**Kick-off: three-arm laser welding cell**

A fusion-magnet builder has to weld cover plates into the grooves of large D-shaped radial plates. Turning such a plate risks bending it, so every seam must be welded from above in one setting. We will build a laser welding cell with three six-axis robot arms working at once, the plate's supports and the laser enclosure.

**Workpiece.** It is 13.4 x 8.7 m over all, a ring 545 mm wide and 116 mm thick, and weighs 16 t. An overhead crane brings it. Its top must lie 1,200 mm above the floor.

**Arms**
- Payload is 40 kg each, on a flange to ISO 9409-1-100-6-M8.
- The beam must stay within 0.2 mm of the groove.
- If an arm has to change its place, it does so at 0.4 m/s or faster.
- Each head needs filler wire, shielding gas and fume extraction. The laser is a 4 kW fibre type, 1,030 to 1,100 nm.
- The customer wants full drawings of everything that moves, so complete bought-in robots are ruled out.

**Site**
- The floor area is 18 x 15 m, with any door open.
- The slab takes M20 anchors and is uneven by up to 5 mm. Cable trenches exist; no pits may be dug.
- Supplies are 400 V three-phase and 6 bar air. Laser sources, controllers, chillers and fume filter stand outside the cell and aren't part of this job.

**Safety.** The enclosure must be at least 2.4 m high and light-tight at the sides, with viewing windows to EN 12254. The way in must be interlocked and open from inside. Stop buttons cut drives and laser through two channels.

**Volume and cost.** We build one cell a year. The aim is EUR 1.5 million, without the equipment outside.

**Our shop.** We are special-machine builders who cut, fold and weld steel. Our paint booth takes pieces up to 8 m long, and no mill we have can take a large welded frame.

**Design reasoning**

**Getting three arms round 36 m of seam**

The outermost seam is about 36 m long: 20.9 m of arc, 9.4 m of straight and two corners of 3.1 m. I size the arm first: link 1,095 mm, forearm 1,270 mm, elbow offset 175 mm. With the head level over the plate, the wrist stands 280 mm above the shoulder axis. The beam then reaches 175 + √(2,377² − 280²) + 295 = 2,830 mm from the arm's upright axis. A fixed arm standing 1.2 m from the seam covers 2√(2.83² − 1.2²) = 5.1 m. Three cover 15 m, so the arms must travel.

Tracks outside the plate are easy to reach, but they need 665 mm to the plate and 1,320 mm behind for the energy chains. That makes 2 × (6,700 + 665 + 1,320) = 17.4 m, and wall feet 300 mm deep on each side use up the 18 m. So the tracks go inside the D.

Three straight tracks would be cheaper. Over 64° of a 5,490 mm radius, though, a chord falls 830 mm away from the arc, and the arm would have to change its stance along every seam. I choose one straight bed of 8,675 mm and two curved ones of 80°. On a curve the plate stays 0.6 to 1.2 m from the track, and one stance serves the whole run. Travel between buffers is 7,225 mm and 64°.

The corners are the worst place. At the right one the hoses hold A1 within 90°, and the limit switches stop both carriages 15 mm short of their buffers. With the head square to the outermost seam, a straight bed of 8,600 mm would leave the wrist up to 2,574 mm from the arm's upright axis. Shoulder to wrist would need √((2,574 − 175)² + 280²) = 2,415 mm where there are 2,377, and some 95 mm of this seam and 20 mm of the next would stay out of reach. So the bed is 75 mm longer at its right end. The wrist then stands at most 2,505 mm from that axis, and the need is √((2,505 − 175)² + 280²) = 2,347 mm.

**Rails on beds that nobody can mill**

Profiled rails with ball carriages need milled seats, and curved ones are special orders. Neither our machines nor the cost aim allow that. I use flat 42CrMo4 bars, 27 x 60 mm, hardened and ground, screwed to the sides of a welded S235 box. They are clamped true to a gauge, the webs are drilled through them, and the 3 mm gap is filled with chocking resin.

Each carriage runs on four blocks, each with a cam follower on, under and beside the rail. Arm and carriage weigh about 0.8 t (estimate), or 2 kN a block. An arm stretched across the track adds 3.7 kN·m; over the 610 mm between rollers, that is 3 kN on each block. The loaded side carries 5 kN a block and the other side lifts with 1 kN, so the lower rollers are needed.

A 3 kW motor drives a module 4 pinion of 20 teeth through 25:1. Its 11 N·m gives 11 × 25 / 0.04 = 6.9 kN; I rate the axis at 4 kN. The gearbox's 400 N·m allows 10 kN at peak. At 0.5 m/s the motor turns at 3,000 rpm. At this speed a carriage brings ½ × 812 × 0.5² = 100 J to the polyurethane buffers. The limit switch trips 15 mm before them and is only a backstop.

The straight bed is welded as two halves, because 8.7 m won't go into the paint booth. A curved bed is 7.5 m across its ends and goes in whole.

**An arm whose structure we can draw**

I buy motors and reducers and make the structure. With 40 kg at the flange and the arm level, estimated link masses give these static torques:

| Axis | Needed, N·m | Rated, N·m |
|---|---|---|
| A2 | 3,270 | 3,720 |
| A3 | 990 | 1,225 |
| A4 | 118 | 240 |
| A5 | 118 | 210 |
| A6 | 59 | 100 |

A4 and A5 assume the head's centre of mass 300 mm from the A5 axis, A6 assumes 150 mm from its own. A1 lifts no weight; its 4,900 N·m peak turns about 720 kg·m² at 6.8 rad/s². The motors give more than the ratings: on A2, 25 N·m × 185 = 4,625 N·m, so the reducer sets the limit. The main reducers also hold the joint bearings.

Three wrist motors of 3.6 kg each could sit in the wrist. There they would add 10.8 × 9.81 × 1.27 = 135 N·m to A3, more than half its reserve. I put them behind the elbow and drive the wrist through a sleeve, a tube and a rod inside one another. The price is that A4 also turns the A5 and A6 shafts, which the controller must correct.

For three arms a year, milling from solid wastes metal and dies never pay. Link arm, elbow housing, rear cover, forearm, wrist and tilt housings are A356 sand castings, with draft and 3 mm of stock on machined faces. The base is grey iron. The column is ductile iron, because its neck takes A2's 7,800 N·m peak in bending. Wrist covers and hose yokes are printed in PA12. The wrist's spur gears are hobbed from 16MnCr5.

**Keeping the beam in the groove**

Plate and arm will never repeat to 0.2 mm over 13 m, so each head carries a seam sensor 152 mm ahead of the beam. It is pinned to the cross-jet block and not to the sheet hood, which will get knocked. The optics focus 20 mm below the hood's rim. A collision sensor sits behind the head.

The plate lies on 18 welded pedestals, on one of the two pads of each, and each stands on three levelling anchors. Its weight is about 4.5 N per mm of ring. Over the widest gap, 2.2 m, it sags wL⁴/384EI = 0.02 mm as a continuous beam.

**Hoses decide how far the joints turn**

Power, fibre, gas and two 72 mm fume hoses come through one energy chain per track. A jointed carrier lies in a round tray about the arm's foot, and rolls along it as A1 turns. This limits A1 to 90° each way. Between mast and head there are 1,100 mm of hose for a distance of 1,032 mm, which leaves A5 from −90° to 5°. A4 or A6 gets some 35° each way with the wrist straight, and 75° with the head level. Motor leads run inside the column and link arm, and lie open only in their loops at shoulder and elbow.

**A wall that turns corners**

The wall has 31 bays of folded 2 mm steel pans between posts, open above for the crane. Strips and foam cord close the slots beside the posts at any angle, and steel skirts cover the gap at the floor. They end level with the undersides of the posts' feet, so they must be trimmed where the slab rises between these. Where it dips, up to 5 mm stays open under them and under the door's sill; a seal there isn't in the model yet and must be added. Six certified windows are screwed in. The door has a guard lock with an escape knob inside. Its skirt clears the floor by 3 mm, too little where the slab rises by 5; the gap must exceed 5 mm, but stay below the top of the 10 mm sill behind it.

**Putting it together**

Beds are anchored and levelled first, then rails, racks and buffers are set. Trays and chains follow, then carriages and pedestals. Column, A1 reducer and base are joined upside down and lowered onto the deck. The upper arm is built on the bench with its wrist and head, and screwed to the link arm as one. Fibre goes in last, then the wall is raised. For service, the track drive slides out sideways under the round tray.

**Check against the brief**

- All seams in one setting: met. At the right corner, the worst place, shoulder to wrist needs 2,347 mm of the 2,377 there are.
- Plate top at 1,200 mm: met. The anchors can only raise a pedestal, so with pads of 89 mm the plate could stand up to 5 mm too high on the uneven slab. The pads are 84 mm high, and the anchors bring each pedestal up to height, by 5 mm where the slab is lowest and not at all where it is 5 mm higher. The model shows the pedestals before this, down on the floor, with the plate at 1,195 mm.
- Payload 40 kg: met on static torque with estimated masses, A2 having 12 % in hand. Flange to ISO 9409-1: met.
- Travel speed: met, 0.5 m/s.
- Beam within 0.2 mm: to be tested.
- Wire, gas and fume extraction at each head: met. A nozzle brings wire and gas to the focus, and two 72 mm hoses draw from the hood.
- Full drawings: met for the structure; missed for motors, reducers and other bought parts. Will their makers' dimensioned drawings do for the customer?
- Floor area: met, about 16.1 x 13.6 m with the door open, on M20 anchors and without pits.
- Supplies: met; drives run on 400 V and the cross jet on 6 bar.
- Enclosure height: met, 2,680 mm. Windows: met, certified to EN 12254. Light-tightness, once the fixed skirts and the door's sill are sealed to the slab, and how long 2 mm steel and the windows stand a stray 4 kW beam, are to be tested. The controllers' safe limits let the laser fire only while the head points down at the plate, so that the direct beam can't reach the wall. These limits must still be set in the controllers, which aren't part of this job, and tested before the first weld.
- Interlocked door with escape, and two-channel stops: met in layout, but the door's skirt must be raised so that it can't jam on the slab; then to be tested.
- EUR 1.5 million: not costed, which must be done before release. Flat rails on resin, three like arms and one pedestal pattern serve it.
- Shop limits: met. The longest piece to paint is 7.5 m of the 8 m allowed, and no large welded frame is milled.

Three weak spots remain. The cable carrier bends down to a radius of about 120 mm, and it isn't shown that a 4 kW fibre bears this. The fibre's maker must confirm it before release, or the carrier needs wider bends. The wire feeder stops A3 at −100°. Only one door is worked out.

**The customer's answer before ordering**

The customer's answer on drawings is needed before motors and reducers are ordered.

design.py (build123d, millimetres) builds the pieces and their assembly, and ends with product, the parts list, where each made piece names the folder of its shop programs. Its other words: bodies: what moves as one, the first standing still; joins: how the copies of a body hold; joints: a tree, each at 0 in the pose drawn; flexible: thin and springy; stops: copies that meet at the end of a range; couples: gears, screws, belts and cables; cables: drawn only; order: each copy with the way it comes from, and how far; show: about six seconds of the product at work; stands: false if it is held, hung or bolted down; mounted: what a wall, door or bench holds; prop: only held or worked on; yearly: how many are made in a year; spec: the ratings, loads, sizes and flows of such a product; drives: what moves each axis; tools: tool points with their payload; tolerances: datums, sizes and fits that matter, by piece. Part 1 of 6:

FILE: design.py
"""Three-arm laser welding cell: six-axis arms on one straight and two curved tracks, inside a ring of pedestals and a laser wall."""
import functools
import math
from bisect import bisect
from collections import defaultdict, namedtuple
from contextlib import contextmanager
from itertools import accumulate

from build123d import *


# ---- Arm: axes. X points forward, Y to the left; the link arm is on the right.
A2_OUT, A2_UP, LINK, A4_UP, FOREARM, WRIST = 175, 495, 1095, 175, 1270, 135
RANGES = [(-180, 180), (-90, 150), (-100, 75), (-400, 400), (-125, 120), (-400, 400)]
# The bare arm's A3 goes to -180; the wire feeder meets the link arm just past -100. The others are the bare arm's ranges: in the cell
# the controller's safe limits keep the head 300 from the wall, A1 within 90 each way (carrier, fume hoses), A2 within -80 to 90 (cabinet, round tray), and the wrist
# to what this head's hood and hoses allow for welding downward: A5 from -90 to 5, and A4 or A6 some 35 each way with the wrist straight, 75 with the head level
POSES = [(-5, -24, 33, 0, -9, 0), (-68, 16, 29, 0, -45, 0), (39, -17, 43, 0, -26, 0)]

# ---- Screws: pitch, clearance hole, head diameter and key of ISO 4762. Class 10.9, all fitted with thread locker; plugs with sealant.
PITCH = {3: 0.5, 4: 0.7, 5: 0.8, 6: 1, 8: 1.25, 10: 1.5, 12: 1.75, 16: 2, 20: 2.5}
CLEAR = {3: 3.4, 4: 4.5, 5: 5.5, 6: 6.6, 8: 9, 10: 11, 12: 13.5, 16: 17.5, 20: 22}
HEAD = {3: 5.5, 4: 7, 5: 8.5, 6: 10, 8: 13, 10: 16, 12: 18, 16: 24, 20: 30}
KEY = {3: 2.5, 4: 3, 5: 4, 6: 5, 8: 6, 10: 8, 12: 10, 16: 14, 20: 17}
PLAY, LEAD, STOCK = 0.04, 0.5, 3  # off a spigot's diameter; lead-in chamfer; machining stock on castings
WIDE_PLAY, TIGHT = 0.16, 0.02  # off the spigots between the links; off the bore of a press fit

# ---- Servo motors: flange at z = 0, shaft toward +z
Motor = namedtuple("Motor", "square length pilot pcd screw shaft reach")
BIG = Motor(142, 270, 130, 165, 10, 24, 48)
MID = Motor(130, 215, 110, 145, 8, 22, 40)
SMALL = Motor(80, 170, 70, 90, 6, 16, 44)
MOTOR_FLANGE, MOTOR_CAP = 12, 42

# ---- Reducers: the case's flange lies from z = 0 to "flange", the output face at "high"
Reducer = namedtuple("Reducer", "d spigot out back flange high case_bolts out_bolts bore")
RED1 = Reducer(347, 284, 260, 50, 30, 52, (316, 8, 12), (215, 6, 16), 90)
RED2 = Reducer(295, 246, 222, 84, 40, 58, (271, 12, 12), (170, 16, 16), 40)
RED3 = Reducer(221, 182, 160, 52, 27, 42, (202, 16, 10), (124, 12, 12), 36)
RED4 = Reducer(222, 182, 160, 34, 20, 34, (204, 8, 8), (128, 6, 10), 48)
RED5 = Reducer(133, 108, 94, 14, 12, 48, (121, 10, 6), (76, 10, 6), 15)
RED6 = Reducer(110, 82, 68, 22, 12, 31, (96, 6, 5), (46, 8, 6), 15)

# ---- Base and column
BASE_TOP, BASE_FOOT, BASE_BACK, BASE_WALL = 170, (500, 512, 32), -390, 14
BASE_BOLTS = [(x, y) for x in (-205, 205) for y in (-210, 210)]
BASE_PINS = [(205, -150), (205, 150)]
PANEL_UP, PANEL_SIZE, PANEL_WINDOW = 80, (220, 116), (170, 80)
PANEL_BOLTS = [(x, y) for x in (-98, 98) for y in (-40, 40)]
COLUMN_FOOT, COLUMN_DECK, COLUMN_D, COLUMN_FACE, GEAR_ROOM = BASE_TOP + RED1.high, 328, 366, -84, 82
NECK_ROWS, NECK_WALL = [(275, -150, -40, -67, 76, 5, 0), (335, -208, -38, -44, 80, 5, 0), (410, -297, -47, -18, 76, 5, 0)], 15  # up, rearward, to the right
A1_MODULE, A1_TEETH, OIL_PLUGS = 2.5, (18, 74), [(10, -118), (-50, -108)]
A1_OFFSET = A1_MODULE * sum(A1_TEETH) / 2

# ---- Link arm: rows along it (x along, y fore and aft, z outward from its parting)
HUB_FACE, LINK_MID, LINK_WALL, HUB_WEB = COLUMN_FACE - RED2.high, -196, 14, 26
LINK_ROWS = [(-158, -158, 158, -50, 52, 5, 0), (30, -155, 155, -50, 56, 5, 0), (170, -128, 128, -52, 64, 4.5, 0), (330, -108, 108, -80, 70, 4, 0),
             (560, -98, 98, -80, 68, 4, 0), (820, -96, 96, -72, 62, 4, 0), (960, -104, 104, -51, 56, 4.5, 0), (1075, -117, 117, -50, 48, 5, 0), (1213, -118, 118, -50, 44, 5, 0)]
HUB_RING, HUB_RINGS = 5, {RED2: (204, 136), RED3: (146, 100)}  # steel rings spread the screws' load on the aluminium
LINK_ROOM, LINK_WINDOWS, LINK_WINDOW, PAD_BOLTS = 1050, (225, 925), (114, 68), [(0, -25), (0, 25)]

# ---- Elbow housing: rows along the forearm (x along, y up, z to the right of its parting)
HOUSE_MID, HOUSE_WALL, HOUSE_BACK, HOUSE_NOSE, HOUSE_FACE = 40, 11, -128, 250, HUB_FACE + RED3.high
HOUSE_ROWS = [(-131, -104, 328, -178, 136, 6, 0), (-40, -122, 329, -196, 136, 6, 0), (70, -118, 329, -196, 136, 6, 0), (150, -40, 312, -140, 138, 4, 0), (253, 56, 294, -78, 153, 2.6, 0)]
COVER_ROWS = [(-262, 60, 300, -110, 120, 5, 0), (-225, 30, 312, -140, 126, 5.5, 0), (-190, -62, 320, -164, 131, 6, 0), (-125, -104, 328, -178, 136, 6, 0)]
MOTOR_WALL, MOTOR_SEAT, GEAR_FLOOR, HOUSE_TOP, COVER_WALL = (-10, 3), -13, (72, 83), 333, 7  # inner walls
COVER_BOLTS, COVER_FLUTES, COVER_LUG = [(-66, -72), (180, -70), (180, 294), (-78, 170)], (135, 45, -45, 180), 8
TOP_BOLTS, HARNESS_HOLE = [(x, y) for y in (15, 65) for x in (25, 65)], (95, -40)

# ---- Wrist drive: motor angle round the forearm, pinion and wheel teeth, gear plane, wheel bore
Stage = namedtuple("Stage", "angle pinion wheel x bore")
MODULE, GEAR_WIDE, GEAR_HUB, CENTRES = 2, 14, 12, 84
STAGES = {4: Stage(108, 21, 63, 70, 40), 5: Stage(38, 27, 57, 41, 25), 6: Stage(-32, 32, 52, 12, 15)}
TUBE, ROD, BUSH, ROD_PIN, ROD_CAP, CAP_BOLTS = (25, 18), 15, (19, 20), (5, 30), (58, 16), (48, 3, 5)
SLEEVE_BUSH = (TUBE[0] + 3, TUBE[0] + 0.05, 20)  # in the A4 sleeve: it carries the tube beside the A5 wheel; its bore is sized last, after pressing
MITRE, MITRE_TOE, MITRE_HEEL, MITRE_HUB, MITRE_TIP, MITRE_SCREW = 26, 18, 42, 37, 53.6, 35.5  # 26 teeth; the heel's face is the mounting distance
HUB_KEY, KEY_SEAT, KEYWAY = (5, 3, 16), 1.9, 1.2  # DIN 6885-3: wide, high, long; its depths in shaft and hub
QUILL_D, QUILL_SEAT, ELBOW_PLUGS = 48, 13, [(50, 100), (30, 160)]  # the plugs drain the gear room, and fill it to their level
CROSS5, CROSS6, PULLEY_D, BELT_AT, BELT_WIDE = -215, -150, 47.75, 103.5, 15  # pulleys 5MGT, 30 teeth
TENSIONER_D = 22
TENSIONER = (-100, PULLEY_D / 2 + 1.25 + TENSIONER_D / 2)
B6002, B6005, B6806, B6812 = (15, 32, 9), (25, 47, 12), (30, 42, 7), (60, 78, 10)  # all 2RS: they keep the fluid grease in the mitre gears' rooms

# ---- Seals of the gear rooms. Lip seals: shaft, seat, width; O-rings: bore, cord
A1_SEAL, TUBE_SEAL, ROD_SEAL = (65, 80, 8), (25, 35, 7), (15, 19, 3)
CENTRE_TUBE, CENTRE_SEAT, GROMMET = (A1_SEAL[0], 57, 182), 20, (58.5, 50, 24)  # outside, bore, length
MOTOR_RINGS, CASE_RINGS, OUTPUT_RING, CAP_RING = {BIG: (133, 2), MID: (113, 2), SMALL: (73, 1.5)}, {RED1: (290, 3), RED4: (186, 2)}, (110, 3), (35, 1.5)

# ---- Zero of the axes
GAUGE_SEAT = (8, 9)  # reamed seats for the gauges that zero A1 to A3; the wrist is zeroed by the flange's face and dowel

# ---- Forearm and wrist
WRIST_BACK, CHEEK, FORK, TILT_R, TILT_HALF, TILT_NOSE, A5_FACE = -270, 75, 60, 64, 58, 84, -39
TUBE_ROOT = HOUSE_NOSE + RED4.high
TUBE_LONG = FOREARM + WRIST_BACK - TUBE_ROOT
WRIST_WASHER = (16, 8.4, 1.6)
WRIST_BOLTS, CARTRIDGE_BOLTS, TOOL_BOLTS = (130, 6, 8), (71, 3, 5), (100, 6, 8)  # the last: ISO 9409-1-100-6-M8
CARTRIDGE_D, CARTRIDGE_IN, CARTRIDGE_OUT, WRIST_PILOT = 60, 42, 83, 76
CHEEK_BOLTS, CHEEK_COVER = [(-84, 56), (-84, -56), (-182, 44), (-182, -44)], 50

# ---- Measuring board on the connector panel
BOARD, BOARD_HOLES, BOARD_OFF = (160, 70, 1.6), [(x, y) for x in (-73, 73) for y in (-28, 28)], 70
RESOLVER_PLUGS, SUPPLY_PLUG = [(x, -29) for x in range(-57, 58, 19)], (55, 29)
PANEL_T, PANEL_PLUGS, PLUG_D, POWER_D, PANEL_EARTH = 4, [(-34, 0), (42, -27), (42, 27)], 20, 56, (16, -28)
POWER_BOLTS = [(PANEL_PLUGS[0][0] + x, y) for x in (-27, 27) for y in (-27, 27)]
MOTOR_LEADS = {1: 14, 2: 14, 3: 11, 4: 9, 5: 9, 6: 9}  # 4 x 2.5, 4 x 1.5 and 4 x 0.75 mm2, each with a brake pair

# ---- Wire feeder on the elbow housing
FEEDER, FEEDER_TILT, FEEDER_NOSE, FEEDER_BOLTS = (315, 220, 215), 20, (165, -262, 400), [(x, y) for x in (-40, -200) for y in (-70, 70)]
SPOOL, SPOOL_AT, SPOOL_SIDE = (330, 150), (-520, 315), 5

# ---- Welding head: from the tool flange, X outward, the beam along -Z
CUTOUT, CUTOUT_BOLTS, HEAD_PLATE, HEAD_Y, BEAM_X, FOCUS_Z = 50, (66, 4, 8), 20, 65, 160, -375
MAST, MAST_BOTTOM, MAST_TOP, MAST_CORNERS = (40, 80), -95, 400, [(x, y) for x in (-14.5, 14.5) for y in (-34.5, 34.5)]
MAST_X = CUTOUT + HEAD_PLATE + MAST[0] / 2
MAST_BOLTS, OPTIC_BOLTS, YOKE_BOLTS = (-55, 55), (105, 175), (255, 295)
WIRE_DRIVE, WIRE_BOLTS, NOZZLE_SCREW = (104, -85), (-45, 45), -66
HOOD_X, HOOD_TOP, HOOD_EAVE, HOOD_RIM, HOOD_HALF, HOOD_FLAT, HOOD_T = 145, -115, -190, -355, (185, 250), (88, 170), 2
SENSOR, SENSOR_AT, SENSOR_BOLTS, SENSOR_PINS = (80, 30, 120), (BEAM_X, 152), [(-30, 0), (30, 0)], [(-18, 0), (18, 0)]  # on the seam, ahead of the beam
FEEDS, FEED_D, FEED_SEAL, EARTH_AT = [(0, -20), (0, 20)], 8.5, (12.4, 1.15), (-10, 55)
HOOD_BOLTS, SPIGOT_X, HOSE_BEND, HOSE_TURN, HOSE_KNEE = [(x, 34) for x in (140, 190)], 185, 400, 50, 200

# ---- Hoses and their yokes
HOSE, CARRIER, HOSE_STEP, YOKE_T, YOKE_TAB, STRAP, STRAP_WIDE = 72, 70, 100, 24, 62, 12, 50
HOSE_SPAN = 1100  # of hose and carrier between the yokes on mast and head, which are 1032 apart with the wrist straight; they slide in the mast's rings
WASHER = (18, 6.4, 1.6)
LINK_SHELF, LINK_CARRIER, LINK_YOKE, CARRIER_RUN = 415, (-70, -385), (-215, 40), (-32, 408)
CARRIER_LOOP = 1200  # of carrier from its run on the link arm to its landing in the round tray: enough for 90 degrees of A1 each way

# ---- Tracks: X across, outward; Y along
TRACK_LONG, TRACK_START, TRACK_R, ARC_CENTRE, ARC_SPAN, ARC_STARTS = 8675, -4300, 5490, (0, 380), 80, (94.5, 3)  # the straight track is longer to the right, for the corner there
PARKED = (-3726, 100.7, 11)  # mm along the straight track; degrees round the curved ones
BED_HALF, BED_TOP, BED_PLATE, BED_WEB, BED_SKIN, TROUGH, TROUGH_UP, BED_END = 285, 720, 20, 15, 8, 160, 420, 15
POCKET, ANCHORS, ANCHOR_X = 130, (5, 9), 232  # pairs of anchors in a straight and a curved weldment
RAIL, RAIL_BOLT_UP, RAILS, RAIL_BOLTS = (27, 60), 684, 5, 8  # an odd number of rails, and of racks, bridges the straight bed's joint
# No mill takes a welded bed. The rails are clamped true to a gauge, the webs are drilled through them, and the gap behind them is poured full of
# chocking resin; the racks are set from the rails and pinned
CHOCK, RACK_PINS = 3, (1, 4)  # the pins stand after so many screws
SPLICE, SPLICE_UP, SPLICE_BOLTS, SPLICE_PINS = (400, 280, 15), 350, [(y, z) for y in (50, 160) for z in (-105, 105)], [(105, -105), (105, 105)]
WEB_STRIP, WEB_STRIP_UP, WEB_STRIP_BOLTS, WEB_HOLES, END_HOLES = (10, 30), 485, 5, (70, 135), [(x, z) for x in (-90, 90) for z in (150, 190, 230, 290)]
LEDGE_OUT, LEDGE_TOP, RACK, RACK_MODULE, RACK_TEETH, RACKS, RACK_LINE, RACK_BOLT_X, RACK_BOLTS, PINION_TEETH = 358, 540, 40, 4, 72, 9, 366, 341, 6, 20
BUFFER_X, BUFFER_UP, BUFFER, BUFFER_FOOT, BUFFER_BOLTS = 222, 780, (70, 70), 95, [(-25, 45), (25, 45)]
BUFFER_ANGLE = (100, 20, 90)  # rolled angle: legs, thickness, length

# ---- Carriage
DECK_TOP, DECK_T, DECK_X, DECK_Y, DECK_TONGUE = 800, 25, (-420, 384), (-380, 740), 498
ROLLER, BLOCK_Y, BLOCK, BLOCK_BOLTS, SIDE_ROLLER = (52, 24, 20), 270, (60, 145, 175), [(35, -60), (35, 2)], 48  # running gear
BLOCK_PINS, UNDER_DECK = [(15, y) for _, y in BLOCK_BOLTS], DECK_TOP - DECK_T
ROLLER_Y, ECCENTRIC, NUT_ROOM = -29, (24, 20), 42  # each roller is set against its rail by its eccentric collar, 1 mm either way
SWITCH_X, SWITCH_Y, FLAG, FLAG_EARLY = -115, -300, (70, 100, 8), 15  # the switch trips so far before the buffer
DRIVE_Y, GEARBOX, GEARBOX_BOLTS, DRIVE_COVER, COVER_SCREWS = -70, (115, 175, 25), (150, 4, 8), (540, 520, 1030), (-220, -150, 150, 220)
DRIVE_PLATE, DRIVE_NOTCH, DRIVE_BOLTS, DRIVE_PINS = (172, 240, 20), 176, [(x, y) for x in (-62, 62) for y in (-104, 104)], [(0, -104), (0, 104)]
TRAY_UP, TRAY_T, TRAY_WALLS, TRAY_LEGS, TRAY_LEG_R, TRAY_LEG_T = 1040, 3, {"outer": (550, 120), "middle": (455, 120), "inner": (353, 95)}, (68, 128, 240, 300), 400, 6
TRAY_LOOPS, TRAY_LANDING, TRAY_CROSSING = ((501, 250), (402, 170)), -70, -85  # radius and span of the carrier in each lane; where its loop ends, and where it leaves the outer lane
CABINET, CABINET_AT, PLINTH, SHELF_UP, SHELF_BACK, SHELF_T = (260, 400, 540), (-740, -50), 90, 630, -470, 8
SHELF_BOLTS, CABINET_BOLTS = [(-392, y) for y in (-190, 170)], [(x, y) for x in (-80, 80) for y in (-160, 160)]
MODULE_UPS, REST_HALF, REST_T = (200, 330), 260, 3
REST_SIDE = [(505, 800), (735, 800), (745, 960), (905, 825), (985, 925), (640, 1300), (560, 1210), (560, 1030), (505, 1010)]

# ---- Energy chains, trays and ducts
CHAIN_Y, CHAIN_WIDE, CHAIN_HIGH, CHAIN_BAND, CHAIN_BAR, CHAIN_TOP, CHAIN_TURN = 872, 380, 90, 24, 282, 600, 900
FLOOR_TRAY, FLOOR_TRAY_SPAN, FLOOR_TRAY_UP, FLOOR_TRAY_STARTS, CHAIN_RUNS = (4170, 5165), 78, 30, (88.5, 8), (4400, 5050)
ARC_CHAINS = {"Left": (138, 95.5, 97.7), "Right": (38, 45, 12.7)}  # fixed end, bend and moving end
TOW, TOW_T, TOW_GAP, TOW_BOLTS = 80, 10, 2, [(-22, 0), (22, 0)]  # the end brackets and tow arms: width, thickness, play on the chain
TROUGH_FROM, TROUGH_LONG = -200, 2400  # of two lengths: the straight chain's bend goes as far as 4500
TRAY_RIM_R, TRAY_RIM_SPAN, TRAY_FEET, TRAY_FOOT = FLOOR_TRAY[0] + 5, 38, (5, 12, 20, 30), (25, 40)
GUARD_ENDS, GUARD_HIGH, GUARD_R, GUARD_SPAN = ((4225, 39.4), (4890, 4.6)), 400, 4960, (6, 36)
DUCT = (1150, 700, 25)

# ---- Workpiece and pedestals
PLATE_LONG, PLATE_ACROSS, PLATE_WIDE, PLATE_T, PLATE_TOP, PLATE_SHIFT = 13400, 8700, 545, 116, 1200, -60
PEDESTAL_R, PEDESTAL_ANGLES, PEDESTAL_ROW = 6070, (16.5, 32.5, 50, 64.5, 81.5), ((1050, -1130), (3110, -1130), (4535, -800))
LEGS, LEG_D, TABLE_UP, BOX, PAD, PAD_XS = [(190, -215), (190, 215), (1000, 0)], 194, 540, (560, 700, 400), 250, ((170, 1000), (640, 170))  # usual, and at the straight leg's ends; the plate lies on the first
JACKS, PAD_HOLES, PLATE_SEAMS = [(45, -305), (45, 305), (1135, 0)], (150, 6, 16), 10
RAISED = 5  # by the anchors, which can only raise a pedestal: pedestals and plate are drawn before this, so much lower

# ---- Wall: pitch and heading of each bay, clockwise from the door's post
WALL_START, WALL_TOP, POST, PIVOT, PAN_T, PAN_DEEP, PAN_LOW, PAN_END, FOOT_T = (3060, 9440), 2680, (140, 80), 96, 2, 40, 575, 18, 10
BAYS = [(1170, 1), (1530, -60), (1720, -44), (1720, -59), (1530, -48), (1530, -86), (1720, -97), (1720, -103), (1720, -109), (1720, -162),
        (1720, -180), (1720, -180), (980, -180), (980, -180), (980, -180), (980, -180), (860, -180), (1530, -180), (1720, -180), (1720, -204.3), (1720, -266),
        (1720, -270.6), (1720, -284), (1720, -297), (1720, -306), (1720, -313), (1530, -320), (1530, -331), (1720, -357), (1860, -351), (1300, -356)]
WINDOWS = {"Large": (870, 380), "Middle": (740, 350), "Small": (440, 215)}  # the panes are 60 larger
WINDOW_BAYS, FRONT_POSTS, WALL_FACE = {3: "Large", 12: "Small", 13: "Middle", 14: "Middle", 15: "Middle", 30: "Small"}, range(11, 19), 22
DOOR_BAY, DOOR_GAP, DOOR_SWING, HINGE_UPS, HINGE_OUT, BOLT_THROW = 30, 10, 183.3, (250, 1300, 2350), 14, 24
HINGE_SKEW = -2.1  # the fixed leaf lies on its post
LOCK_CLIPS = (120, 530, 940)
LIGHT_SEAL, SEAL_GAP = 12, 8  # foam cord, and what it is squeezed to behind the steel
WING_ROOT, WING_TIP, WING_ANGLE, WING_BOLTS = 64, 110, 15, (200, 970, 1740, 2510)  # of the strips on the posts where the wall turns
SKIRT, SWEEP_GAP, DOOR_LAP, JAMB = 60, 3, 62, 40  # steel over the gaps at the floor and round the door
FOOT_R, FOOT_DEEP, FOOT_ANCHORS, GUSSET, GUSSET_X = WALL_FACE - 0.5, 300, [(x, y) for x in (-88, 88) for y in (-95, -245)], (200, 160, 8), 50
PAN_TOP = WALL_TOP - FOOT_T - 3 * PAN_LOW
WALL_UNITS, UNIT_BOLTS = {"Teach pendant": (3, -175, 1040), "Door lock": (DOOR_BAY, -520, 1985), "Stop box": (13, -360, 1260)}, [(0, -70), (0, 70)]  # bay, along it, height
STRIP_X, STRIP_BOLTS, CAP_T = 35, (300, 1200, 1580, 1650, 1835, 1910, 1965, 2040, 2520, 2595), 2
POST_TOP = WALL_TOP - PAN_T - CAP_T

ORANGE, PALE, WALL_GREY, POST_GREY, BLACK, BEIGE = "#e8641c paint", "#cfd0c8 paint", "#cdcdcb paint", "#a19d9c paint", "#1f1e1f paint", "#b89c8e plastic"


# ======================================================================== Features that many pieces share
UP = (Align.CENTER, Align.CENTER, Align.MIN)
DOWN = (Align.CENTER, Align.CENTER, Align.MAX)
FLIP = Rot(180, 0, 0)
CUT = Mode.SUBTRACT


def polar(r, angle):
    return r * math.cos(math.radians(angle)), r * math.sin(math.radians(angle))


def facing(way, x=0, y=0, z=0):
    """A place at x, y, z whose z axis points that way."""
    across, normal = {"+X": ((0, 1, 0), (1, 0, 0)), "-X": ((0, 1, 0), (-1, 0, 0)), "+Y": ((1, 0, 0), (0, 1, 0)),
                      "-Y": ((1, 0, 0), (0, -1, 0)), "+Z": ((1, 0, 0), (0, 0, 1)), "-Z": ((1, 0, 0), (0, 0, -1))}[way]
    return Plane((x, y, z), across, normal).location


def spots(points, at=Pos()):
    return [at * Pos(*p) for p in points]


def circle_of(bolts, at=Pos()):
    """The places on a bolt circle (diameter, count, ...), half a step off the x axis."""
    return spots([polar(bolts[0] / 2, (k + 0.5) * 360 / bolts[1]) for k in range(bolts[1])], at)


def disc(d, z0, z1, at=Pos(), mode=Mode.ADD):
    with Locations(at * Pos(0, 0, z0)):
        Cylinder(d / 2, z1 - z0, align=UP, mode=mode)


def cone(d0, d1, z0, z1, at=Pos(), mode=Mode.ADD):
    with Locations(at * Pos(0, 0, z0)):
        Cone(d0 / 2, d1 / 2, z1 - z0, align=UP, mode=mode)


def block(x0, x1, y0, y1, z0, z1, at=Pos(), mode=Mode.ADD):
    with Locations(at * Pos(x0, y0, z0)):
        Box(x1 - x0, y1 - y0, z1 - z0, align=Align.MIN, mode=mode)


def holes(places, d, depth):
    """Holes that go down from each place."""
    with Locations(*places):
        Cylinder(d / 2, depth, align=DOWN, mode=CUT)


def tapped(places, size, depth):
    """Blind threads, drilled three pitches deeper."""
    core, end = size - PITCH[size], -depth - 3 * PITCH[size]
    with BuildPart() as hole:
        turned([(0, 0), (size, 0), (size, -depth), (core, -depth), (core, end), (0, end)])
    with Locations(*places):
        add(hole.part, mode=CUT)


def machined(cuts):
    """Faces and seats of a casting: (place, diameter faced, diameter of the seat, its depth). Seats have a lead-in."""
    with BuildPart() as waste:
        for at, face, d, depth in cuts:
            if face:
                disc(face, 0, 2 * STOCK, at)
            if d:
                turned([(0, -depth), (d, -depth), (d, -LEAD), (d + 2 * LEAD, 0), (0, 0)], at)
    add(waste.part, mode=CUT)


def draft_face(at, wide, long=0):
    """Lets the stock on a face that stands upright in the mould fall away from the parting, which runs along x."""
    r, half = wide / 2 + 1, (long or wide) / 2 + 1
    slab(outline([(-r, STOCK - 1.6), (0, STOCK + 1.8), (r, STOCK - 1.6), (r, 2 * STOCK), (-r, 2 * STOCK)]), -half, half, at * facing("+X"), CUT)


def outline(points, radius=0):
    """A closed polygon as a sketch, its corners rounded."""
    with BuildSketch() as sketch:
        with BuildLine():
            Polyline(*points, close=True)
        make_face()
        if radius:
            fillet(sketch.vertices(), radius)
    return sketch.sketch


def oblong(w, h, r, x=0, y=0):
    with BuildSketch() as sketch:
        with Locations((x, y)):
            RectangleRounded(w, h, r)
    return sketch.sketch


def pear(r0, x1, r1):
    """Two circles, at 0 and at x1 < 0, with their tangents."""
    a = 90 + math.degrees(math.asin((r0 - r1) / -x1))
    (ax, ay), (bx, by) = polar(r0, a), polar(r1, a)
    with BuildSketch() as sketch:
        with BuildLine():
            ThreePointArc((ax, -ay), (r0, 0), (ax, ay))
            Line((ax, ay), (x1 + bx, by))
            ThreePointArc((x1 + bx, by), (x1 - r1, 0), (x1 + bx, -by))
            Line((x1 + bx, -by), (ax, -ay))
        make_face()
    return sketch.sketch


def sector(r0, r1, a0, a1):
    with BuildSketch() as sketch:
        with BuildLine():
            ThreePointArc(polar(r1, a0), polar(r1, (a0 + a1) / 2), polar(r1, a1))
            Line(polar(r1, a1), polar(r0, a1))
            ThreePointArc(polar(r0, a1), polar(r0, (a0 + a1) / 2), polar(r0, a0))
            Line(polar(r0, a0), polar(r1, a0))
        make_face()
    return sketch.sketch


def slab(sketch, z0, z1, at=Pos(), mode=Mode.ADD):
    extrude(at * Pos(0, 0, z0) * sketch, z1 - z0, dir=Plane(at).z_dir, mode=mode)


def turned(points, at=Pos(), mode=Mode.ADD):
    """Revolves (diameter, z) points about the z axis of a place."""
    revolve(at * (Plane.XZ * outline([(d / 2, z) for d, z in points])), Axis(at.position, Plane(at).z_dir), mode=mode)


def folded(points, t, radius=1.5):
    """The section of a sheet folded along these points, which lies to their left; the inside radius is so many times its thickness."""
    line = [Vector(*p) for p in points]
    ways = [(b - a).normalized() for a, b in zip(line, line[1:])]
    lefts = [Vector(-w.Y, w.X) for w in ways]
    other = [p + (a + b) * (t / (1 + a.dot(b))) for p, a, b in zip(line, lefts[:1] + lefts, lefts + lefts[-1:])]
    with BuildSketch() as sketch:
        add(outline(line + other[::-1]))
        for p, q, a, b in zip(line[1:], other[1:], ways, ways[1:]):
            for corner, outside in ((p, a.cross(b).Z > 0), (q, a.cross(b).Z < 0)):
                fillet(sketch.vertices().sort_by_distance(corner)[0], t * (radius + outside))
    return sketch.sketch


def pan(w, h, deep, t):
    """A sheet on z = 0 with four edges folded up, and open corners."""
    for across, along, way in ((w, h, "-Y"), (h, w, "+X")):
        half = along / 2 - 3 * t
        slab(folded([(-across / 2, deep), (-across / 2, 0), (across / 2, 0), (across / 2, deep)], t, 1), -half, half, facing(way))


def ring_groove(ring, at=Pos()):
    """The groove of an O-ring in a face: it is squeezed by a quarter, and fills three quarters."""
    bore, cord = ring
    inner, outer, floor = bore - 0.7 * cord, bore + 2.1 * cord, -0.75 * cord
    turned([(inner, 0), (outer, 0), (outer, floor), (inner, floor)], at, CUT)


def involute(module, teeth, backlash=0.1):
    """A spur gear's outline, 20 degrees, with a tooth on +x."""
    pitch = module * teeth / 2
    base, root, tip = pitch * math.cos(math.radians(20)), pitch - 1.25 * module, pitch + module
    roll = lambda r: math.tan(math.acos(base / r)) - math.acos(base / r)
    half = lambda r: math.degrees((math.pi * module / 2 - backlash) / (2 * pitch) + roll(pitch) - roll(max(r, base)))
    radii = [root + (tip - root) * k / 6 for k in range(7)]
    edges = []
    for a in (360 * k / teeth for k in range(teeth)):
        edges += [Edge.make_spline([Vector(*polar(r, a - half(r))) for r in radii]),
                  Edge.make_three_point_arc(polar(tip, a - half(tip)), polar(tip, a), polar(tip, a + half(tip))),
                  Edge.make_spline([Vector(*polar(r, a + half(r))) for r in radii[::-1]]),
                  Edge.make_three_point_arc(polar(root, a + half(root)), polar(root, a + 180 / teeth), polar(root, a + 360 / teeth - half(root)))]
    return Face(Wire(edges))


# ======================================================================== Lofted bodies
def section(x, y0, y1, z0, z1, n, mid, slope, side):
    """The outline across X at x: y0 to y1 wide at height mid, z0 to z1 high. n: 2 an ellipse, 3 full, 6 nearly square; (above, below) if they differ. Both halves lean in from mid by slope, the draft."""
    y, half, edges = (y0 + y1) / 2, (y1 - y0) / 2, []
    for high, power in zip((z1 - mid, z0 - mid), n if isinstance(n, tuple) else (n, n)):
        if abs(high) < 1e-6:
            edges.append(Edge.make_line((x, y1, mid), (x, y0, mid)))
            continue
        lean = min(slope * abs(high), 0.6 * half)
        turns = [k * math.pi / 400 for k in range(401)]
        rise = [abs(math.sin(t)) ** (2 / power) if 0 < k < 400 else 0 for k, t in enumerate(turns)]
        fine = [Vector(x, y + (half - lean * r) * math.copysign(abs(math.cos(t)) ** (2 / power), math.cos(t)), mid + high * r) for t, r in zip(turns, rise)]
        run = [0, *accumulate((b - a).length for a, b in zip(fine, fine[1:]))]
        spots = [(bisect(run, s := run[-1] * k / 12) - 1, s) for k in range(1, 12)]
        points = [fine[0], *(fine[i] + (fine[i + 1] - fine[i]) * ((s - run[i]) / (run[i + 1] - run[i])) for i, s in spots), fine[-1]]
        ways = [Vector(0, -lean, way * high).normalized() * (run[-1] / 12) for way in (1, -1)]
        edges.append(Edge.make_spline(points, ways, parameters=list(range(13)), scale=False))
    return Wire([edges[side < 0], Edge.make_line((x, y0, mid), (x, y1, mid))] if side else edges)


def rounded(s, depth, how):
    """Rows that close the end s over depth: a "dome", a barrel about "y" or "z" (which narrows at its tip, for draft), or "flat" with an edge of that radius."""
    x, y0, y1, z0, z1, n, mid = s
    y, out = (y0 + y1) / 2, []
    for f in (0.12, 0.2, 0.3, 0.4, 0.5, 0.6, 0.7, 0.8, 0.87, 0.93, 0.97, 0.99, 1):
        fy, fz = {"dome": (f, f), "y": (1, f), "z": (f, 1 - (1 - f) ** 4 * 1.3), "flat": (1, 1)}[how]
        edge = abs(depth) * (1 - f) * (how == "flat")
        out.append((x + depth * (1 - math.sqrt(1 - f * f)), y + (y0 - y) * fy + edge, y + (y1 - y) * fy - edge, mid + (z0 - mid) * fz + edge, mid + (z1 - mid) * fz - edge, n, mid))
    return out


def even(rows):
    """Rows at even steps, on curves that pass through the given ones and never overshoot them: a loft through uneven sections bulges."""
    flat = [(*r[:5], *(r[5] if isinstance(r[5], tuple) else (r[5], r[5])), r[6]) for r in rows]
    steps = [math.hypot(b[0] - a[0], max(abs(v - u) for u, v in zip(a[1:5], b[1:5]))) for a, b in zip(flat, flat[1:])]
    rates = [[(v - u) / h for u, v in zip(a, b)] for a, b, h in zip(flat, flat[1:], steps)]
    slopes = [rates[0], *([2 * p * q / (p + q) if p * q > 0 else 0 for p, q in zip(a, b)] for a, b in zip(rates, rates[1:])), rates[-1]]
    out, count = [], min(max(round(sum(steps) / 15), 20), 40)
    for i in range(count):
        s, k = i * sum(steps) / (count - 1), 0
        while k < len(steps) - 1 and s > steps[k]:
            s, k = s - steps[k], k + 1
        t, h = s / steps[k], steps[k]
        r = [(1 + 2 * t) * (1 - t) ** 2 * a + t * (1 - t) ** 2 * h * p + t * t * (3 - 2 * t) * b + t * t * (t - 1) * h * q for a, b, p, q in zip(flat[k], flat[k + 1], slopes[k], slopes[k + 1])]
        out.append((*r[:5], (r[5], r[6]), r[7]))
    return out


def laid(rows, wall, start, end, past):
    rows = [(*r[:5], r[5] if len(r) > 5 else 2.5, r[6] if len(r) > 6 else (r[3] + r[4]) / 2) for r in rows]
    if wall:
        slope = lambda k, i: (rows[min(k + 1, len(rows) - 1)][i] - rows[max(k - 1, 0)][i]) / (rows[min(k + 1, len(rows) - 1)][0] - rows[max(k - 1, 0)][0])
        rows = [(r[0], *(r[i] + wall * math.hypot(1, slope(k, i)) * (1 if i % 2 else -1) for i in range(1, 5)), *r[5:]) for k, r in enumerate(rows)]
    for way, how in ((1, start), (-1, end)):
        first, rest = (rows[0], rows[1:]) if way > 0 else (rows[-1], rows[-2::-1])
        first = (first[0] + way * (wall if how else -past * bool(wall)), *first[1:])
        rows = ((rounded(first, way * max(how[0] - wall, 1), how[1]) if how else [first]) + rest)[::way]
    return even(rows)


def body(rows, wall=0.0, start=None, end=None, side=0, past=1.0, draft=1.5, at=Plane.XY):
    """A smooth solid along X through rows (x, y0, y1, z0, z1, n, mid); n and mid may be left off; mid = z0 (a flat bottom) is for solid bodies with square or dome ends only.
    start, end: (depth, "dome", "y", "z" or "flat") closes that end inside the first or last x, round or with an edge radius, and the next row lies further in than depth; None cuts it square and leaves it open.
    With wall: the room inside, which runs past an open end. side: 1 or -1 gives only what lies above or below mid; a room then reaches 1 past it, so that a half shell is the one less the other. at: where X, Y and Z lie."""
    rows = [(*r[:6], r[6] - side * bool(wall)) for r in laid(rows, wall, start, end, past)]
    near = [(rows[max(k - 1, 0)], rows[min(k + 1, len(rows) - 1)]) for k in range(len(rows))]
    steep = [min(math.hypot(1, max(abs(b[1] - a[1]), abs(b[2] - a[2])) / (b[0] - a[0])), 4) for a, b in near]
    return Solid.make_loft([at * section(*r, math.tan(math.radians(draft)) * s, side) for r, s in zip(rows, steep)])


# ======================================================================== Arm castings
PANEL_AT = facing("-X", BASE_BACK, 0, PANEL_UP)
BASE_CUTS = ([(facing("+Z", z=BASE_TOP + 4), 330, RED1.out, 4), (facing("+Z", z=BASE_TOP), 0, CENTRE_TUBE[0] - 2 * TIGHT, CENTRE_SEAT), (facing("-Z", z=BASE_TOP - 24), 250, 0, 0)]
             + [(at, 58, 0, 0) for at in spots(BASE_BOLTS + BASE_PINS, Pos(0, 0, BASE_FOOT[2]))])


def base_shell(inset, z0):
    """Drum and connector box, drawn in by inset."""
    top = BASE_TOP + 4 + STOCK if not inset else BASE_TOP - 24 - STOCK
    turned([(0, z0), (440 - 2 * inset, z0), (410 - 2 * inset, 130 - inset / 2), (316 - inset, top), (0, top)])
    back = BASE_BACK - STOCK - 2 + 1.8 * inset
    loft([Pos(0, 0, z0) * oblong(-back - 100, 270 - 2 * inset, 18, (back - 100) / 2),
          Pos(0, 0, 150 - inset) * oblong(-back - 106, 260 - 2 * inset, 14, (back - 100) / 2)])


@functools.cache
def base_body():
    w, h, high = BASE_FOOT
    with BuildPart() as part:
        loft([Pos(0, 0, -STOCK) * oblong(w, h, 45), Pos(0, 0, high - 6) * oblong(w - 3, h - 3, 44)])
        for at in spots(BASE_BOLTS + BASE_PINS):
            cone(56, 50, high - 7, high + STOCK, at)
        base_shell(0, -STOCK)
    return part.part


@functools.cache
def base_room():
    with BuildPart() as part:
        base_shell(BASE_WALL, -STOCK)
        slab(oblong(*PANEL_WINDOW, 12), -40, 20, PANEL_AT)
        cone(60, 56, BASE_TOP - 28, BASE_TOP + 40)  # harness way
    return part.part


def make_base():
    with BuildPart() as part:
        add(base_body())
        add(base_room(), mode=CUT)
        block(-500, 500, -500, 500, -10, 0, mode=CUT)
        block(-200, 200, -120, 120, 0, 20, PANEL_AT, CUT)
        machined(BASE_CUTS)
        holes(spots(BASE_PINS, Pos(0, 0, BASE_FOOT[2])), 12, BASE_FOOT[2])
        holes(spots(BASE_BOLTS, Pos(0, 0, BASE_FOOT[2])), CLEAR[16], BASE_FOOT[2])
        holes(circle_of(RED1.out_bolts, Pos(0, 0, BASE_TOP)), CLEAR[16], 25)
        tapped(spots(PANEL_BOLTS, PANEL_AT), 6, 11)
    return part.part


NECK_PLANE = Plane((0, 0, 0), (0, 0, 1), (0, -1, 0))
A1_AT = facing("-Z", z=COLUMN_FOOT)
A1_MOTOR_AT = facing("-Z", -A1_OFFSET, 0, COLUMN_DECK)
A2_AT = facing("-Y", A2_OUT, COLUMN_FACE, A2_UP)
COLUMN_GAUGE = [Pos(-20, 110, COLUMN_DECK)]  # a bar goes from here to the base's two dowel holes
COLUMN_CUTS = [(A1_AT, 380, RED1.spigot, GEAR_ROOM), (A1_AT * Pos(0, 0, -GEAR_ROOM), 0, *A1_SEAL[1:]), (A2_AT, 330, RED2.spigot, RED2.back + 2),
               (A1_MOTOR_AT * FLIP, 196, BIG.pilot, 6), (A1_MOTOR_AT * FLIP * Pos(0, 0, -6), 0, 54, 19)]


@functools.cache
def column_body():
    """Drum over the A1 reducer, and a neck that leans forward to the A2 ring; it parts at y = 0."""
    with BuildPart() as part:
        turned([(0, COLUMN_FOOT - 5), (COLUMN_D, COLUMN_FOOT - 5), (COLUMN_D, COLUMN_FOOT + 34), (336, COLUMN_FOOT + 50), (326, COLUMN_DECK - 16), (292, COLUMN_DECK + 5), (0, COLUMN_DECK + 5)])
        draft_face(A1_AT, COLUMN_D)
        turned([(0, 44), (120, 44), (192, 20), (192, -5), (0, -5)], A1_MOTOR_AT)
        draft_face(Pos(0, 0, COLUMN_DECK), COLUMN_D, 440)
        for way, wide in (("-Y", STOCK - COLUMN_FACE), ("+Y", 22)):
            cone(312, 312 - wide / 12, 0, wide, facing(way, A2_OUT, 0, A2_UP))
        add(body(NECK_ROWS, at=NECK_PLANE))
    return part.part


@functools.cache
def column_room():
    with BuildPart() as part:
        add(body(NECK_ROWS, NECK_WALL, at=NECK_PLANE))
        disc(300, -150, 40, A2_AT, CUT)
        cone(RED1.spigot - 14, RED1.spigot - 6, STOCK - GEAR_ROOM, 50, A1_AT)
        disc(CENTRE_TUBE[0] + 5, COLUMN_FOOT, COLUMN_DECK + 30)  # way of the centre tube
        turned([(0, -150), (197, -150), (200, -83), (RED2.spigot - 10, -83), (RED2.spigot - 4, 40), (0, 40)], A2_AT)
    return part.part


def make_column():
    with BuildPart() as part:
        add(column_body())
        add(column_room(), mode=CUT)
        machined(COLUMN_CUTS)
        block(-200, 200, 60, 200, COLUMN_DECK, COLUMN_DECK + 2 * STOCK, mode=CUT)  # clamping face
        holes(spots(OIL_PLUGS, Pos(0, 0, COLUMN_DECK + 5)), 12, 30)
        holes(COLUMN_GAUGE, *GAUGE_SEAT)
        tapped(circle_of(RED1.case_bolts, A1_AT), 12, 23)
        tapped(circle_of(RED2.case_bolts, A2_AT), 12, 23)
        tapped(circle_of((BIG.pcd, 4), A1_MOTOR_AT * FLIP), BIG.screw, 16)
    return part.part


LINK_PLANE = Plane((0, LINK_MID, 0), (0, 0, 1), (0, -1, 0))
LINK_HUBS = [(facing("+Y", 0, HUB_FACE + 3, z), red) for z, red in ((0, RED2), (LINK, RED3))]
LINK_PAD = facing("-Y", 0, LINK_MID - 76, 480)
LINK_GAUGE = spots([(-34, 0), (34, 0)], LINK_PAD)  # for a level
LINK_CUTS = ([(at, red.d + 6, red.out, 3) for at, red in LINK_HUBS] + [(LINK_PAD, 96, 0, 0)]
             + [(at * Pos(0, 0, -3 - HUB_WEB) * FLIP, red.out - 12, 0, 0) for at, red in LINK_HUBS])


@functools.cache
def link_body():
    with BuildPart() as part:
        add(body(LINK_ROWS, start=(158, "z"), end=(118, "z"), at=LINK_PLANE))
        for at, red in LINK_HUBS:
            cone(red.d, red.d - 4, -40, STOCK, at)
        cone(100, 88, -30, STOCK, LINK_PAD)
    return part.part


@functools.cache
def link_room():
    rows = [*LINK_ROWS[:7], (LINK_ROOM, *LINK_ROWS[7][1:])]
    with BuildPart() as part:
        add(body(rows, LINK_WALL, start=(158, "z"), past=0, at=LINK_PLANE))
        disc(RED2.d - 2 * LINK_WALL + 6, -57, STOCK - LINK_WALL, LINK_HUBS[0][0])
        for at, red in LINK_HUBS:
            disc(red.out + 1.5 * LINK_WALL, -140, 0, at, CUT)
            cone(red.out - 8, red.out - 2, -140, -3 - HUB_WEB - STOCK, at)  # recess for the screw heads
        for z in LINK_WINDOWS:
            extrude(facing("-Y", 0, LINK_MID, z) * oblong(*LINK_WINDOW, 31), 110, taper=2)
    return part.part


def make_link_arm():
    with BuildPart() as part:
        add(link_body())
        add(link_room(), mode=CUT)
        machined(LINK_CUTS)
        holes([facing("-Y", x, LINK_MID, z) for x in (-18, 18) for z in LINK_WINDOWS], CLEAR[8], 90)  # for the harness ties, which aren't drawn
        for at, red in LINK_HUBS:
            holes(circle_of(red.out_bolts, at), CLEAR[red.out_bolts[2]], HUB_WEB + 4)
        tapped(spots(PAD_BOLTS, LINK_PAD), 8, 15)
        holes(LINK_GAUGE, *GAUGE_SEAT)
    return part.part


def make_hub_ring(red):
    with BuildPart() as part:
        add(make_sleeve(*HUB_RINGS[red], HUB_RING))
        holes(circle_of(red.out_bolts, Pos(0, 0, HUB_RING)), CLEAR[red.out_bolts[2]], HUB_RING)
    return part.part


HOUSE_PLANE = Plane((0, HOUSE_MID, 0), (1, 0, 0), (0, -1, 0))
A3_AT = facing("-Y", 0, HOUSE_FACE, 0)
A4_AT = facing("+X", HOUSE_NOSE, 0, A4_UP)


BACK_AT = facing("+X", HOUSE_BACK)
COVER_SCREWS_AT = [at * FLIP for at in spots(COVER_BOLTS, BACK_AT)]
TOP_AT = Pos(0, 0, HOUSE_TOP)
WRIST_MOTORS = {axis: facing("+X", MOTOR_SEAT, 0, A4_UP) * Pos(*polar(CENTRES, stage.angle)) for axis, stage in STAGES.items()}
ROD_SEAT = facing("-X", MOTOR_SEAT, 0, A4_UP)
HARNESS_AT = facing("-Z", *HARNESS_HOLE, -135)
OIL_PLUGS_AT = [facing("+Y", x, HOUSE_MID + 199, z) for x, z in ELBOW_PLUGS]
ELBOW_GAUGE = [facing("+Y", x, HOUSE_MID + 199, 65) for x in (-55, 55)]  # for a level
HOUSE_CUTS = ([(A3_AT, 240, RED3.spigot, 34), (A4_AT, 296, RED4.spigot, 36), (ROD_SEAT, 84, B6002[1] - TIGHT, B6002[2]), (ROD_SEAT * Pos(0, 0, -B6002[2]), 0, 26, 13),
               (TOP_AT * Pos(45, HOUSE_MID), 116, 0, 0), (HARNESS_AT, 0, 44, 85)] + [(at * FLIP, 104, SMALL.pilot, QUILL_SEAT if axis < 6 else 22) for axis, at in WRIST_MOTORS.items()])


@functools.cache
def house_body():
    with BuildPart() as part:
        add(body(HOUSE_ROWS, at=HOUSE_PLANE))
        cone(234, 230, -90, STOCK, A3_AT)
        cone(190, 160, -24, 0, facing("+Y", 0, HOUSE_MID + 199, 100))  # clamping face
        cone(124, 96, -12, STOCK + 2, TOP_AT * Pos(45, HOUSE_MID))
        draft_face(TOP_AT * Pos(45, HOUSE_MID), 124)
    return part.part


@functools.cache
def house_room():
    """The motor room and, behind a wall and a floor, the gear room."""
    with BuildPart() as walls:
        for x, z, d, deep, mode in ((MOTOR_WALL[0], GEAR_FLOOR[0], 190, -56, Mode.ADD), (MOTOR_WALL[1], GEAR_FLOOR[1], 212, -67, CUT)):
            with BuildPart(mode=mode):
                block(x, 300, -200, 300, z, 400)
                disc(d, deep, 200, A3_AT, CUT)
        block(HOUSE_NOSE - 32, 300, -200, 300, -200, 400)
        disc(226, -32, 20, A3_AT)
        cone(92, 112, -24, 0, TOP_AT * Pos(45, HOUSE_MID))
        disc(80, -6, STOCK, ROD_SEAT)
        for at in WRIST_MOTORS.values():
            disc(100, -STOCK, 6, at)
        for at in spots(COVER_BOLTS, BACK_AT):
            disc(32, -10, 24, at)
        holes([at * Pos(0, 0, 30) for at in WRIST_MOTORS.values()], SMALL.pilot - 6, 40)
    with BuildPart() as part:
        add(body(HOUSE_ROWS, HOUSE_WALL, at=HOUSE_PLANE))
        add(walls.part, mode=CUT)
        with Locations(A3_AT * Pos(0, 0, -33), A4_AT * Pos(0, 0, -33)):
            Cylinder(RED3.spigot / 2 - STOCK, 80, align=UP)
    return part.part


def make_elbow_housing():
    with BuildPart() as part:
        add(house_body())
        add(house_room(), mode=CUT)
        block(-400, 400, -400, 400, -20, 0, BACK_AT, CUT)
        machined(HOUSE_CUTS)
        tapped(circle_of(RED3.case_bolts, A3_AT), 10, 21)
        tapped(circle_of(RED4.case_bolts, A4_AT), 8, 18)
        tapped(COVER_SCREWS_AT, 6, 15)
        tapped(circle_of(CAP_BOLTS, ROD_SEAT), 5, 10.5)
        holes(OIL_PLUGS_AT, 12, 30)
        holes(ELBOW_GAUGE, *GAUGE_SEAT)
        tapped(spots(TOP_BOLTS, TOP_AT), 8, 15)
        holes([at for motor in WRIST_MOTORS.values() for at in circle_of((SMALL.pcd, 4), motor * FLIP)], SMALL.screw, MOTOR_WALL[1] - MOTOR_SEAT)
    return part.part


def flutes(wide, start):
    """The grooves in which the cover's screws lie."""
    for at, angle in zip(COVER_SCREWS_AT, COVER_FLUTES):
        extrude(at * Pos(0, 0, start) * Rot(0, 0, angle) * oblong(60 + wide, wide, wide / 2 - 1, 30), 160, taper=-1.5, mode=CUT)


@functools.cache
def cover_body():
    with BuildPart() as part:
        add(body(COVER_ROWS, start=(14, "flat"), at=HOUSE_PLANE))
        flutes(20, COVER_LUG + 1.5)
    return part.part


@functools.cache
def cover_room():
    with BuildPart() as part:
        add(body(COVER_ROWS, COVER_WALL, start=(14, "flat"), at=HOUSE_PLANE))
        flutes(20 + 2 * COVER_WALL, -10)
    return part.part


def make_rear_cover():
    with BuildPart() as part:
        add(cover_body())
        add(cover_room(), mode=CUT)
        block(-400, 400, -400, 400, 0, 20, BACK_AT, CUT)
        holes([at * Pos(0, 0, COVER_LUG + 2) for at in COVER_SCREWS_AT], 14, 2)
        holes(spots(COVER_BOLTS, BACK_AT), CLEAR[6], COVER_LUG)
    return part.part


FOREARM_CUTS = [(facing("-Z", z=-3), 190, RED4.out, 3), (facing("+Z", z=TUBE_LONG + 5), 100, B6005[1] - TIGHT, B6005[2])]


@functools.cache
def forearm_body():
    with BuildPart() as flange:
        disc(146, TUBE_LONG - 22, TUBE_LONG + 10)
        draft_face(Pos(0, 0, TUBE_LONG + 5), 150)
        draft_face(facing("-Z", z=TUBE_LONG - 17), 150)
    with BuildPart() as part:
        with BuildSketch(Plane.XZ):
            with BuildLine():
                Polyline((74, 190), (80, 178), (87, 20), (87, -8), (0, -8), (0, TUBE_LONG - 15), (54, TUBE_LONG - 15))
                Spline((54, TUBE_LONG - 15), (53, TUBE_LONG - 80), (57, 470), (66, 280), (74, 190))
            make_face()
        revolve(axis=Axis.Z)
        draft_face(FOREARM_CUTS[0][0], 174)
        add(flange.part)
    return part.part


@functools.cache
def forearm_room():
    with BuildPart() as part:
        turned([(0, -70), (96, -70), (96, 34), (146, 46), (128, 180), (112, 280), (94, 470), (86, TUBE_LONG - 40), (40, TUBE_LONG - 16), (40, TUBE_LONG + 70), (0, TUBE_LONG + 70)])
    return part.part

def make_forearm():
    with BuildPart() as part:
        add(forearm_body())
        add(forearm_room(), mode=CUT)
        machined(FOREARM_CUTS)
        turned([(WRIST_PILOT - WIDE_PLAY, TUBE_LONG), (170, TUBE_LONG), (170, TUBE_LONG + 12), (WRIST_PILOT - WIDE_PLAY, TUBE_LONG + 12)], mode=CUT)
        tapped(circle_of(RED4.out_bolts, facing("-Z")), 10, 21)
        turned([(113, TUBE_LONG - 22), (170, TUBE_LONG - 22), (170, TUBE_LONG - 17), (113, TUBE_LONG - 17)], mode=CUT)  # seat of the washers
        holes(circle_of(WRIST_BOLTS, Pos(0, 0, TUBE_LONG)), CLEAR[8], 17)
    return part.part


WRIST_AT = facing("-X", WRIST_BACK)
A5_AT = facing("+Y", 0, A5_FACE - RED5.high, 0)
WRIST_PLUGS = [facing("+Z", -205, 0, 61), facing("-Z", -205, 0, -61)]  # grease goes in at one and out at the other
CARTRIDGES = {"A5 cross shaft": facing("-Y", CROSS5), "A6 cross shaft": facing("+Y", CROSS6), "A6 idler": facing("+Y")}
WRIST_CUTS = ([(WRIST_AT, 160, WRIST_PILOT, 6), (facing("-Y", 0, -CHEEK), 0, RED5.spigot, CHEEK - FORK + 1)]
              + [(at * Pos(0, 0, CHEEK), 0, CARTRIDGE_D + 2 * TIGHT, CHEEK - 12 if at.position.X else CHEEK - FORK + 1) for at in CARTRIDGES.values()])


@functools.cache
def wrist_body():
    with BuildPart() as part:
        for way in ("-Y", "+Y"):
            loft([facing(way) * pear(80, CROSS5, 53), facing(way) * Pos(0, 0, CHEEK + STOCK) * pear(77, CROSS5, 50)])
        turned([(0, STOCK + 2), (150, STOCK + 2), (150, -28), (100, -80), (0, -80)], WRIST_AT)
        draft_face(WRIST_AT * Rot(0, 0, 90), 150)
        for way, x in (("-Y", -146), ("+Y", -220)):
            cone(40, 46, 44, CHEEK + 25, facing(way, x), CUT)  # pockets that keep the walls even
    return part.part


@functools.cache
def wrist_fork():
    with BuildPart() as part:
        for way in ("-Y", "+Y"):
            extrude(facing(way) * outline([(-110, -30), (-110, 30), (-168, 120), (120, 120), (120, -120), (-168, -120)], 10), FORK, taper=1.5)
    return part.part


@functools.cache
def wrist_room():
    """The room of the mitre gears, behind the fork."""
    with BuildPart() as part:
        disc(66, WRIST_BACK - CROSS6 - 30, 60, WRIST_AT)
        for way, x in (("-Y", CROSS5), ("+Y", CROSS6)):
            disc(CARTRIDGE_D - 2 * STOCK, 0, CHEEK + 25, facing(way, x))
    return part.part


def make_wrist_housing():
    with BuildPart() as part:
        add(wrist_body())
        add([wrist_fork(), wrist_room()], mode=CUT)
        for way in ("-Y", "+Y"):
            block(-400, 200, -200, 200, CHEEK, CHEEK + 10, facing(way), CUT)
            tapped(spots(CHEEK_BOLTS, facing(way) * Pos(0, 0, CHEEK)), 5, 10)
            holes([facing(way) * Pos(*TENSIONER, CHEEK)], 8, CHEEK - FORK)
        machined(WRIST_CUTS)
        tapped(circle_of(WRIST_BOLTS, WRIST_AT), 8, 19)
        holes(WRIST_PLUGS, 8, 30)
        holes(circle_of(RED5.case_bolts, facing("-Y", 0, -CHEEK)), 6, CHEEK - FORK)
        for at in CARTRIDGES.values():
            tapped(circle_of(CARTRIDGE_BOLTS, at * Pos(0, 0, CHEEK)), 5, 10)
    return part.part


A6_AT = facing("+X", TILT_NOSE)
TILT_PLUGS = [facing("+Z", 46, 0, 56), facing("-Z", 46, 0, -56)]  # for grease
TILT_CUTS = [(A6_AT, 120, RED6.spigot, RED6.back + 1), (A6_AT * Pos(0, 0, -RED6.back - 1), 0, 55, 58),
             (facing("-Y", 0, -TILT_HALF), 136, RED5.spigot + 2, TILT_HALF + A5_FACE - 3), (facing("-Y", 0, A5_FACE - 3), 0, RED5.out, 3),
             (facing("+Y", 0, TILT_HALF), 136, B6812[1] - TIGHT, B6812[2]), (facing("+Y", 0, TILT_HALF - B6812[2]), 0, 70, 60)]


@functools.cache
def tilt_body():
    with BuildPart() as part:
        disc(2 * TILT_R, -TILT_HALF - STOCK - 2, TILT_HALF + STOCK + 2, facing("+Y"))
        for way in ("-Y", "+Y"):
            draft_face(facing(way) * Pos(0, 0, TILT_HALF), 2 * TILT_R)
        disc(112, -TILT_NOSE, STOCK + 2, A6_AT)
        draft_face(A6_AT, 112)
    return part.part


@functools.cache
def tilt_room():
    with BuildPart() as part:
        turned([(0, -104), (88, -100), (88, -46), (30, -46), (30, -9), (64, -9), (64, 100), (0, 104)], facing("+Y"))
        turned([(0, 6), (50, 6), (50, 120), (0, 124)], facing("+X"))
    return part.part


def make_tilt_housing():
    with BuildPart() as part:
        add(tilt_body())
        add(tilt_room(), mode=CUT)
        machined(TILT_CUTS)
        tapped(circle_of(RED5.out_bolts, facing("-Y", 0, A5_FACE)), 6, 11)
        tapped(circle_of(RED6.case_bolts, A6_AT), 5, 10)
        holes(TILT_PLUGS, 8, 32)
    return part.part


def make_wrist_cover():
    with BuildPart() as part:
        slab(pear(77, CROSS5, 50), 0, CHEEK_COVER)
        fillet(part.edges().group_by(Axis.Z)[-1], 20)
        with BuildPart(mode=CUT) as room:
            slab(pear(74, CROSS5, 47), 0, CHEEK_COVER - 3)
            fillet(room.edges().group_by(Axis.Z)[-1], 17)
            holes(spots(CHEEK_BOLTS, Pos(0, 0, CHEEK_COVER)), 18, CHEEK_COVER)
        holes(spots(CHEEK_BOLTS, Pos(0, 0, CHEEK_COVER)), 11, CHEEK_COVER - 22)
        holes(spots(CHEEK_BOLTS, Pos(0, 0, 22)), CLEAR[5], 22)
    return part.part


# ======================================================================== Wrist drive
def radial(d, z):
    """The mouth of a set screw in a hub."""
    return facing("+X", d / 2, 0, z)


def hub_screw(d, z):
    """The mouth of a set screw or cross pin, a quarter turn from the keyway."""
    return Rot(0, 0, 90) * radial(d, z)
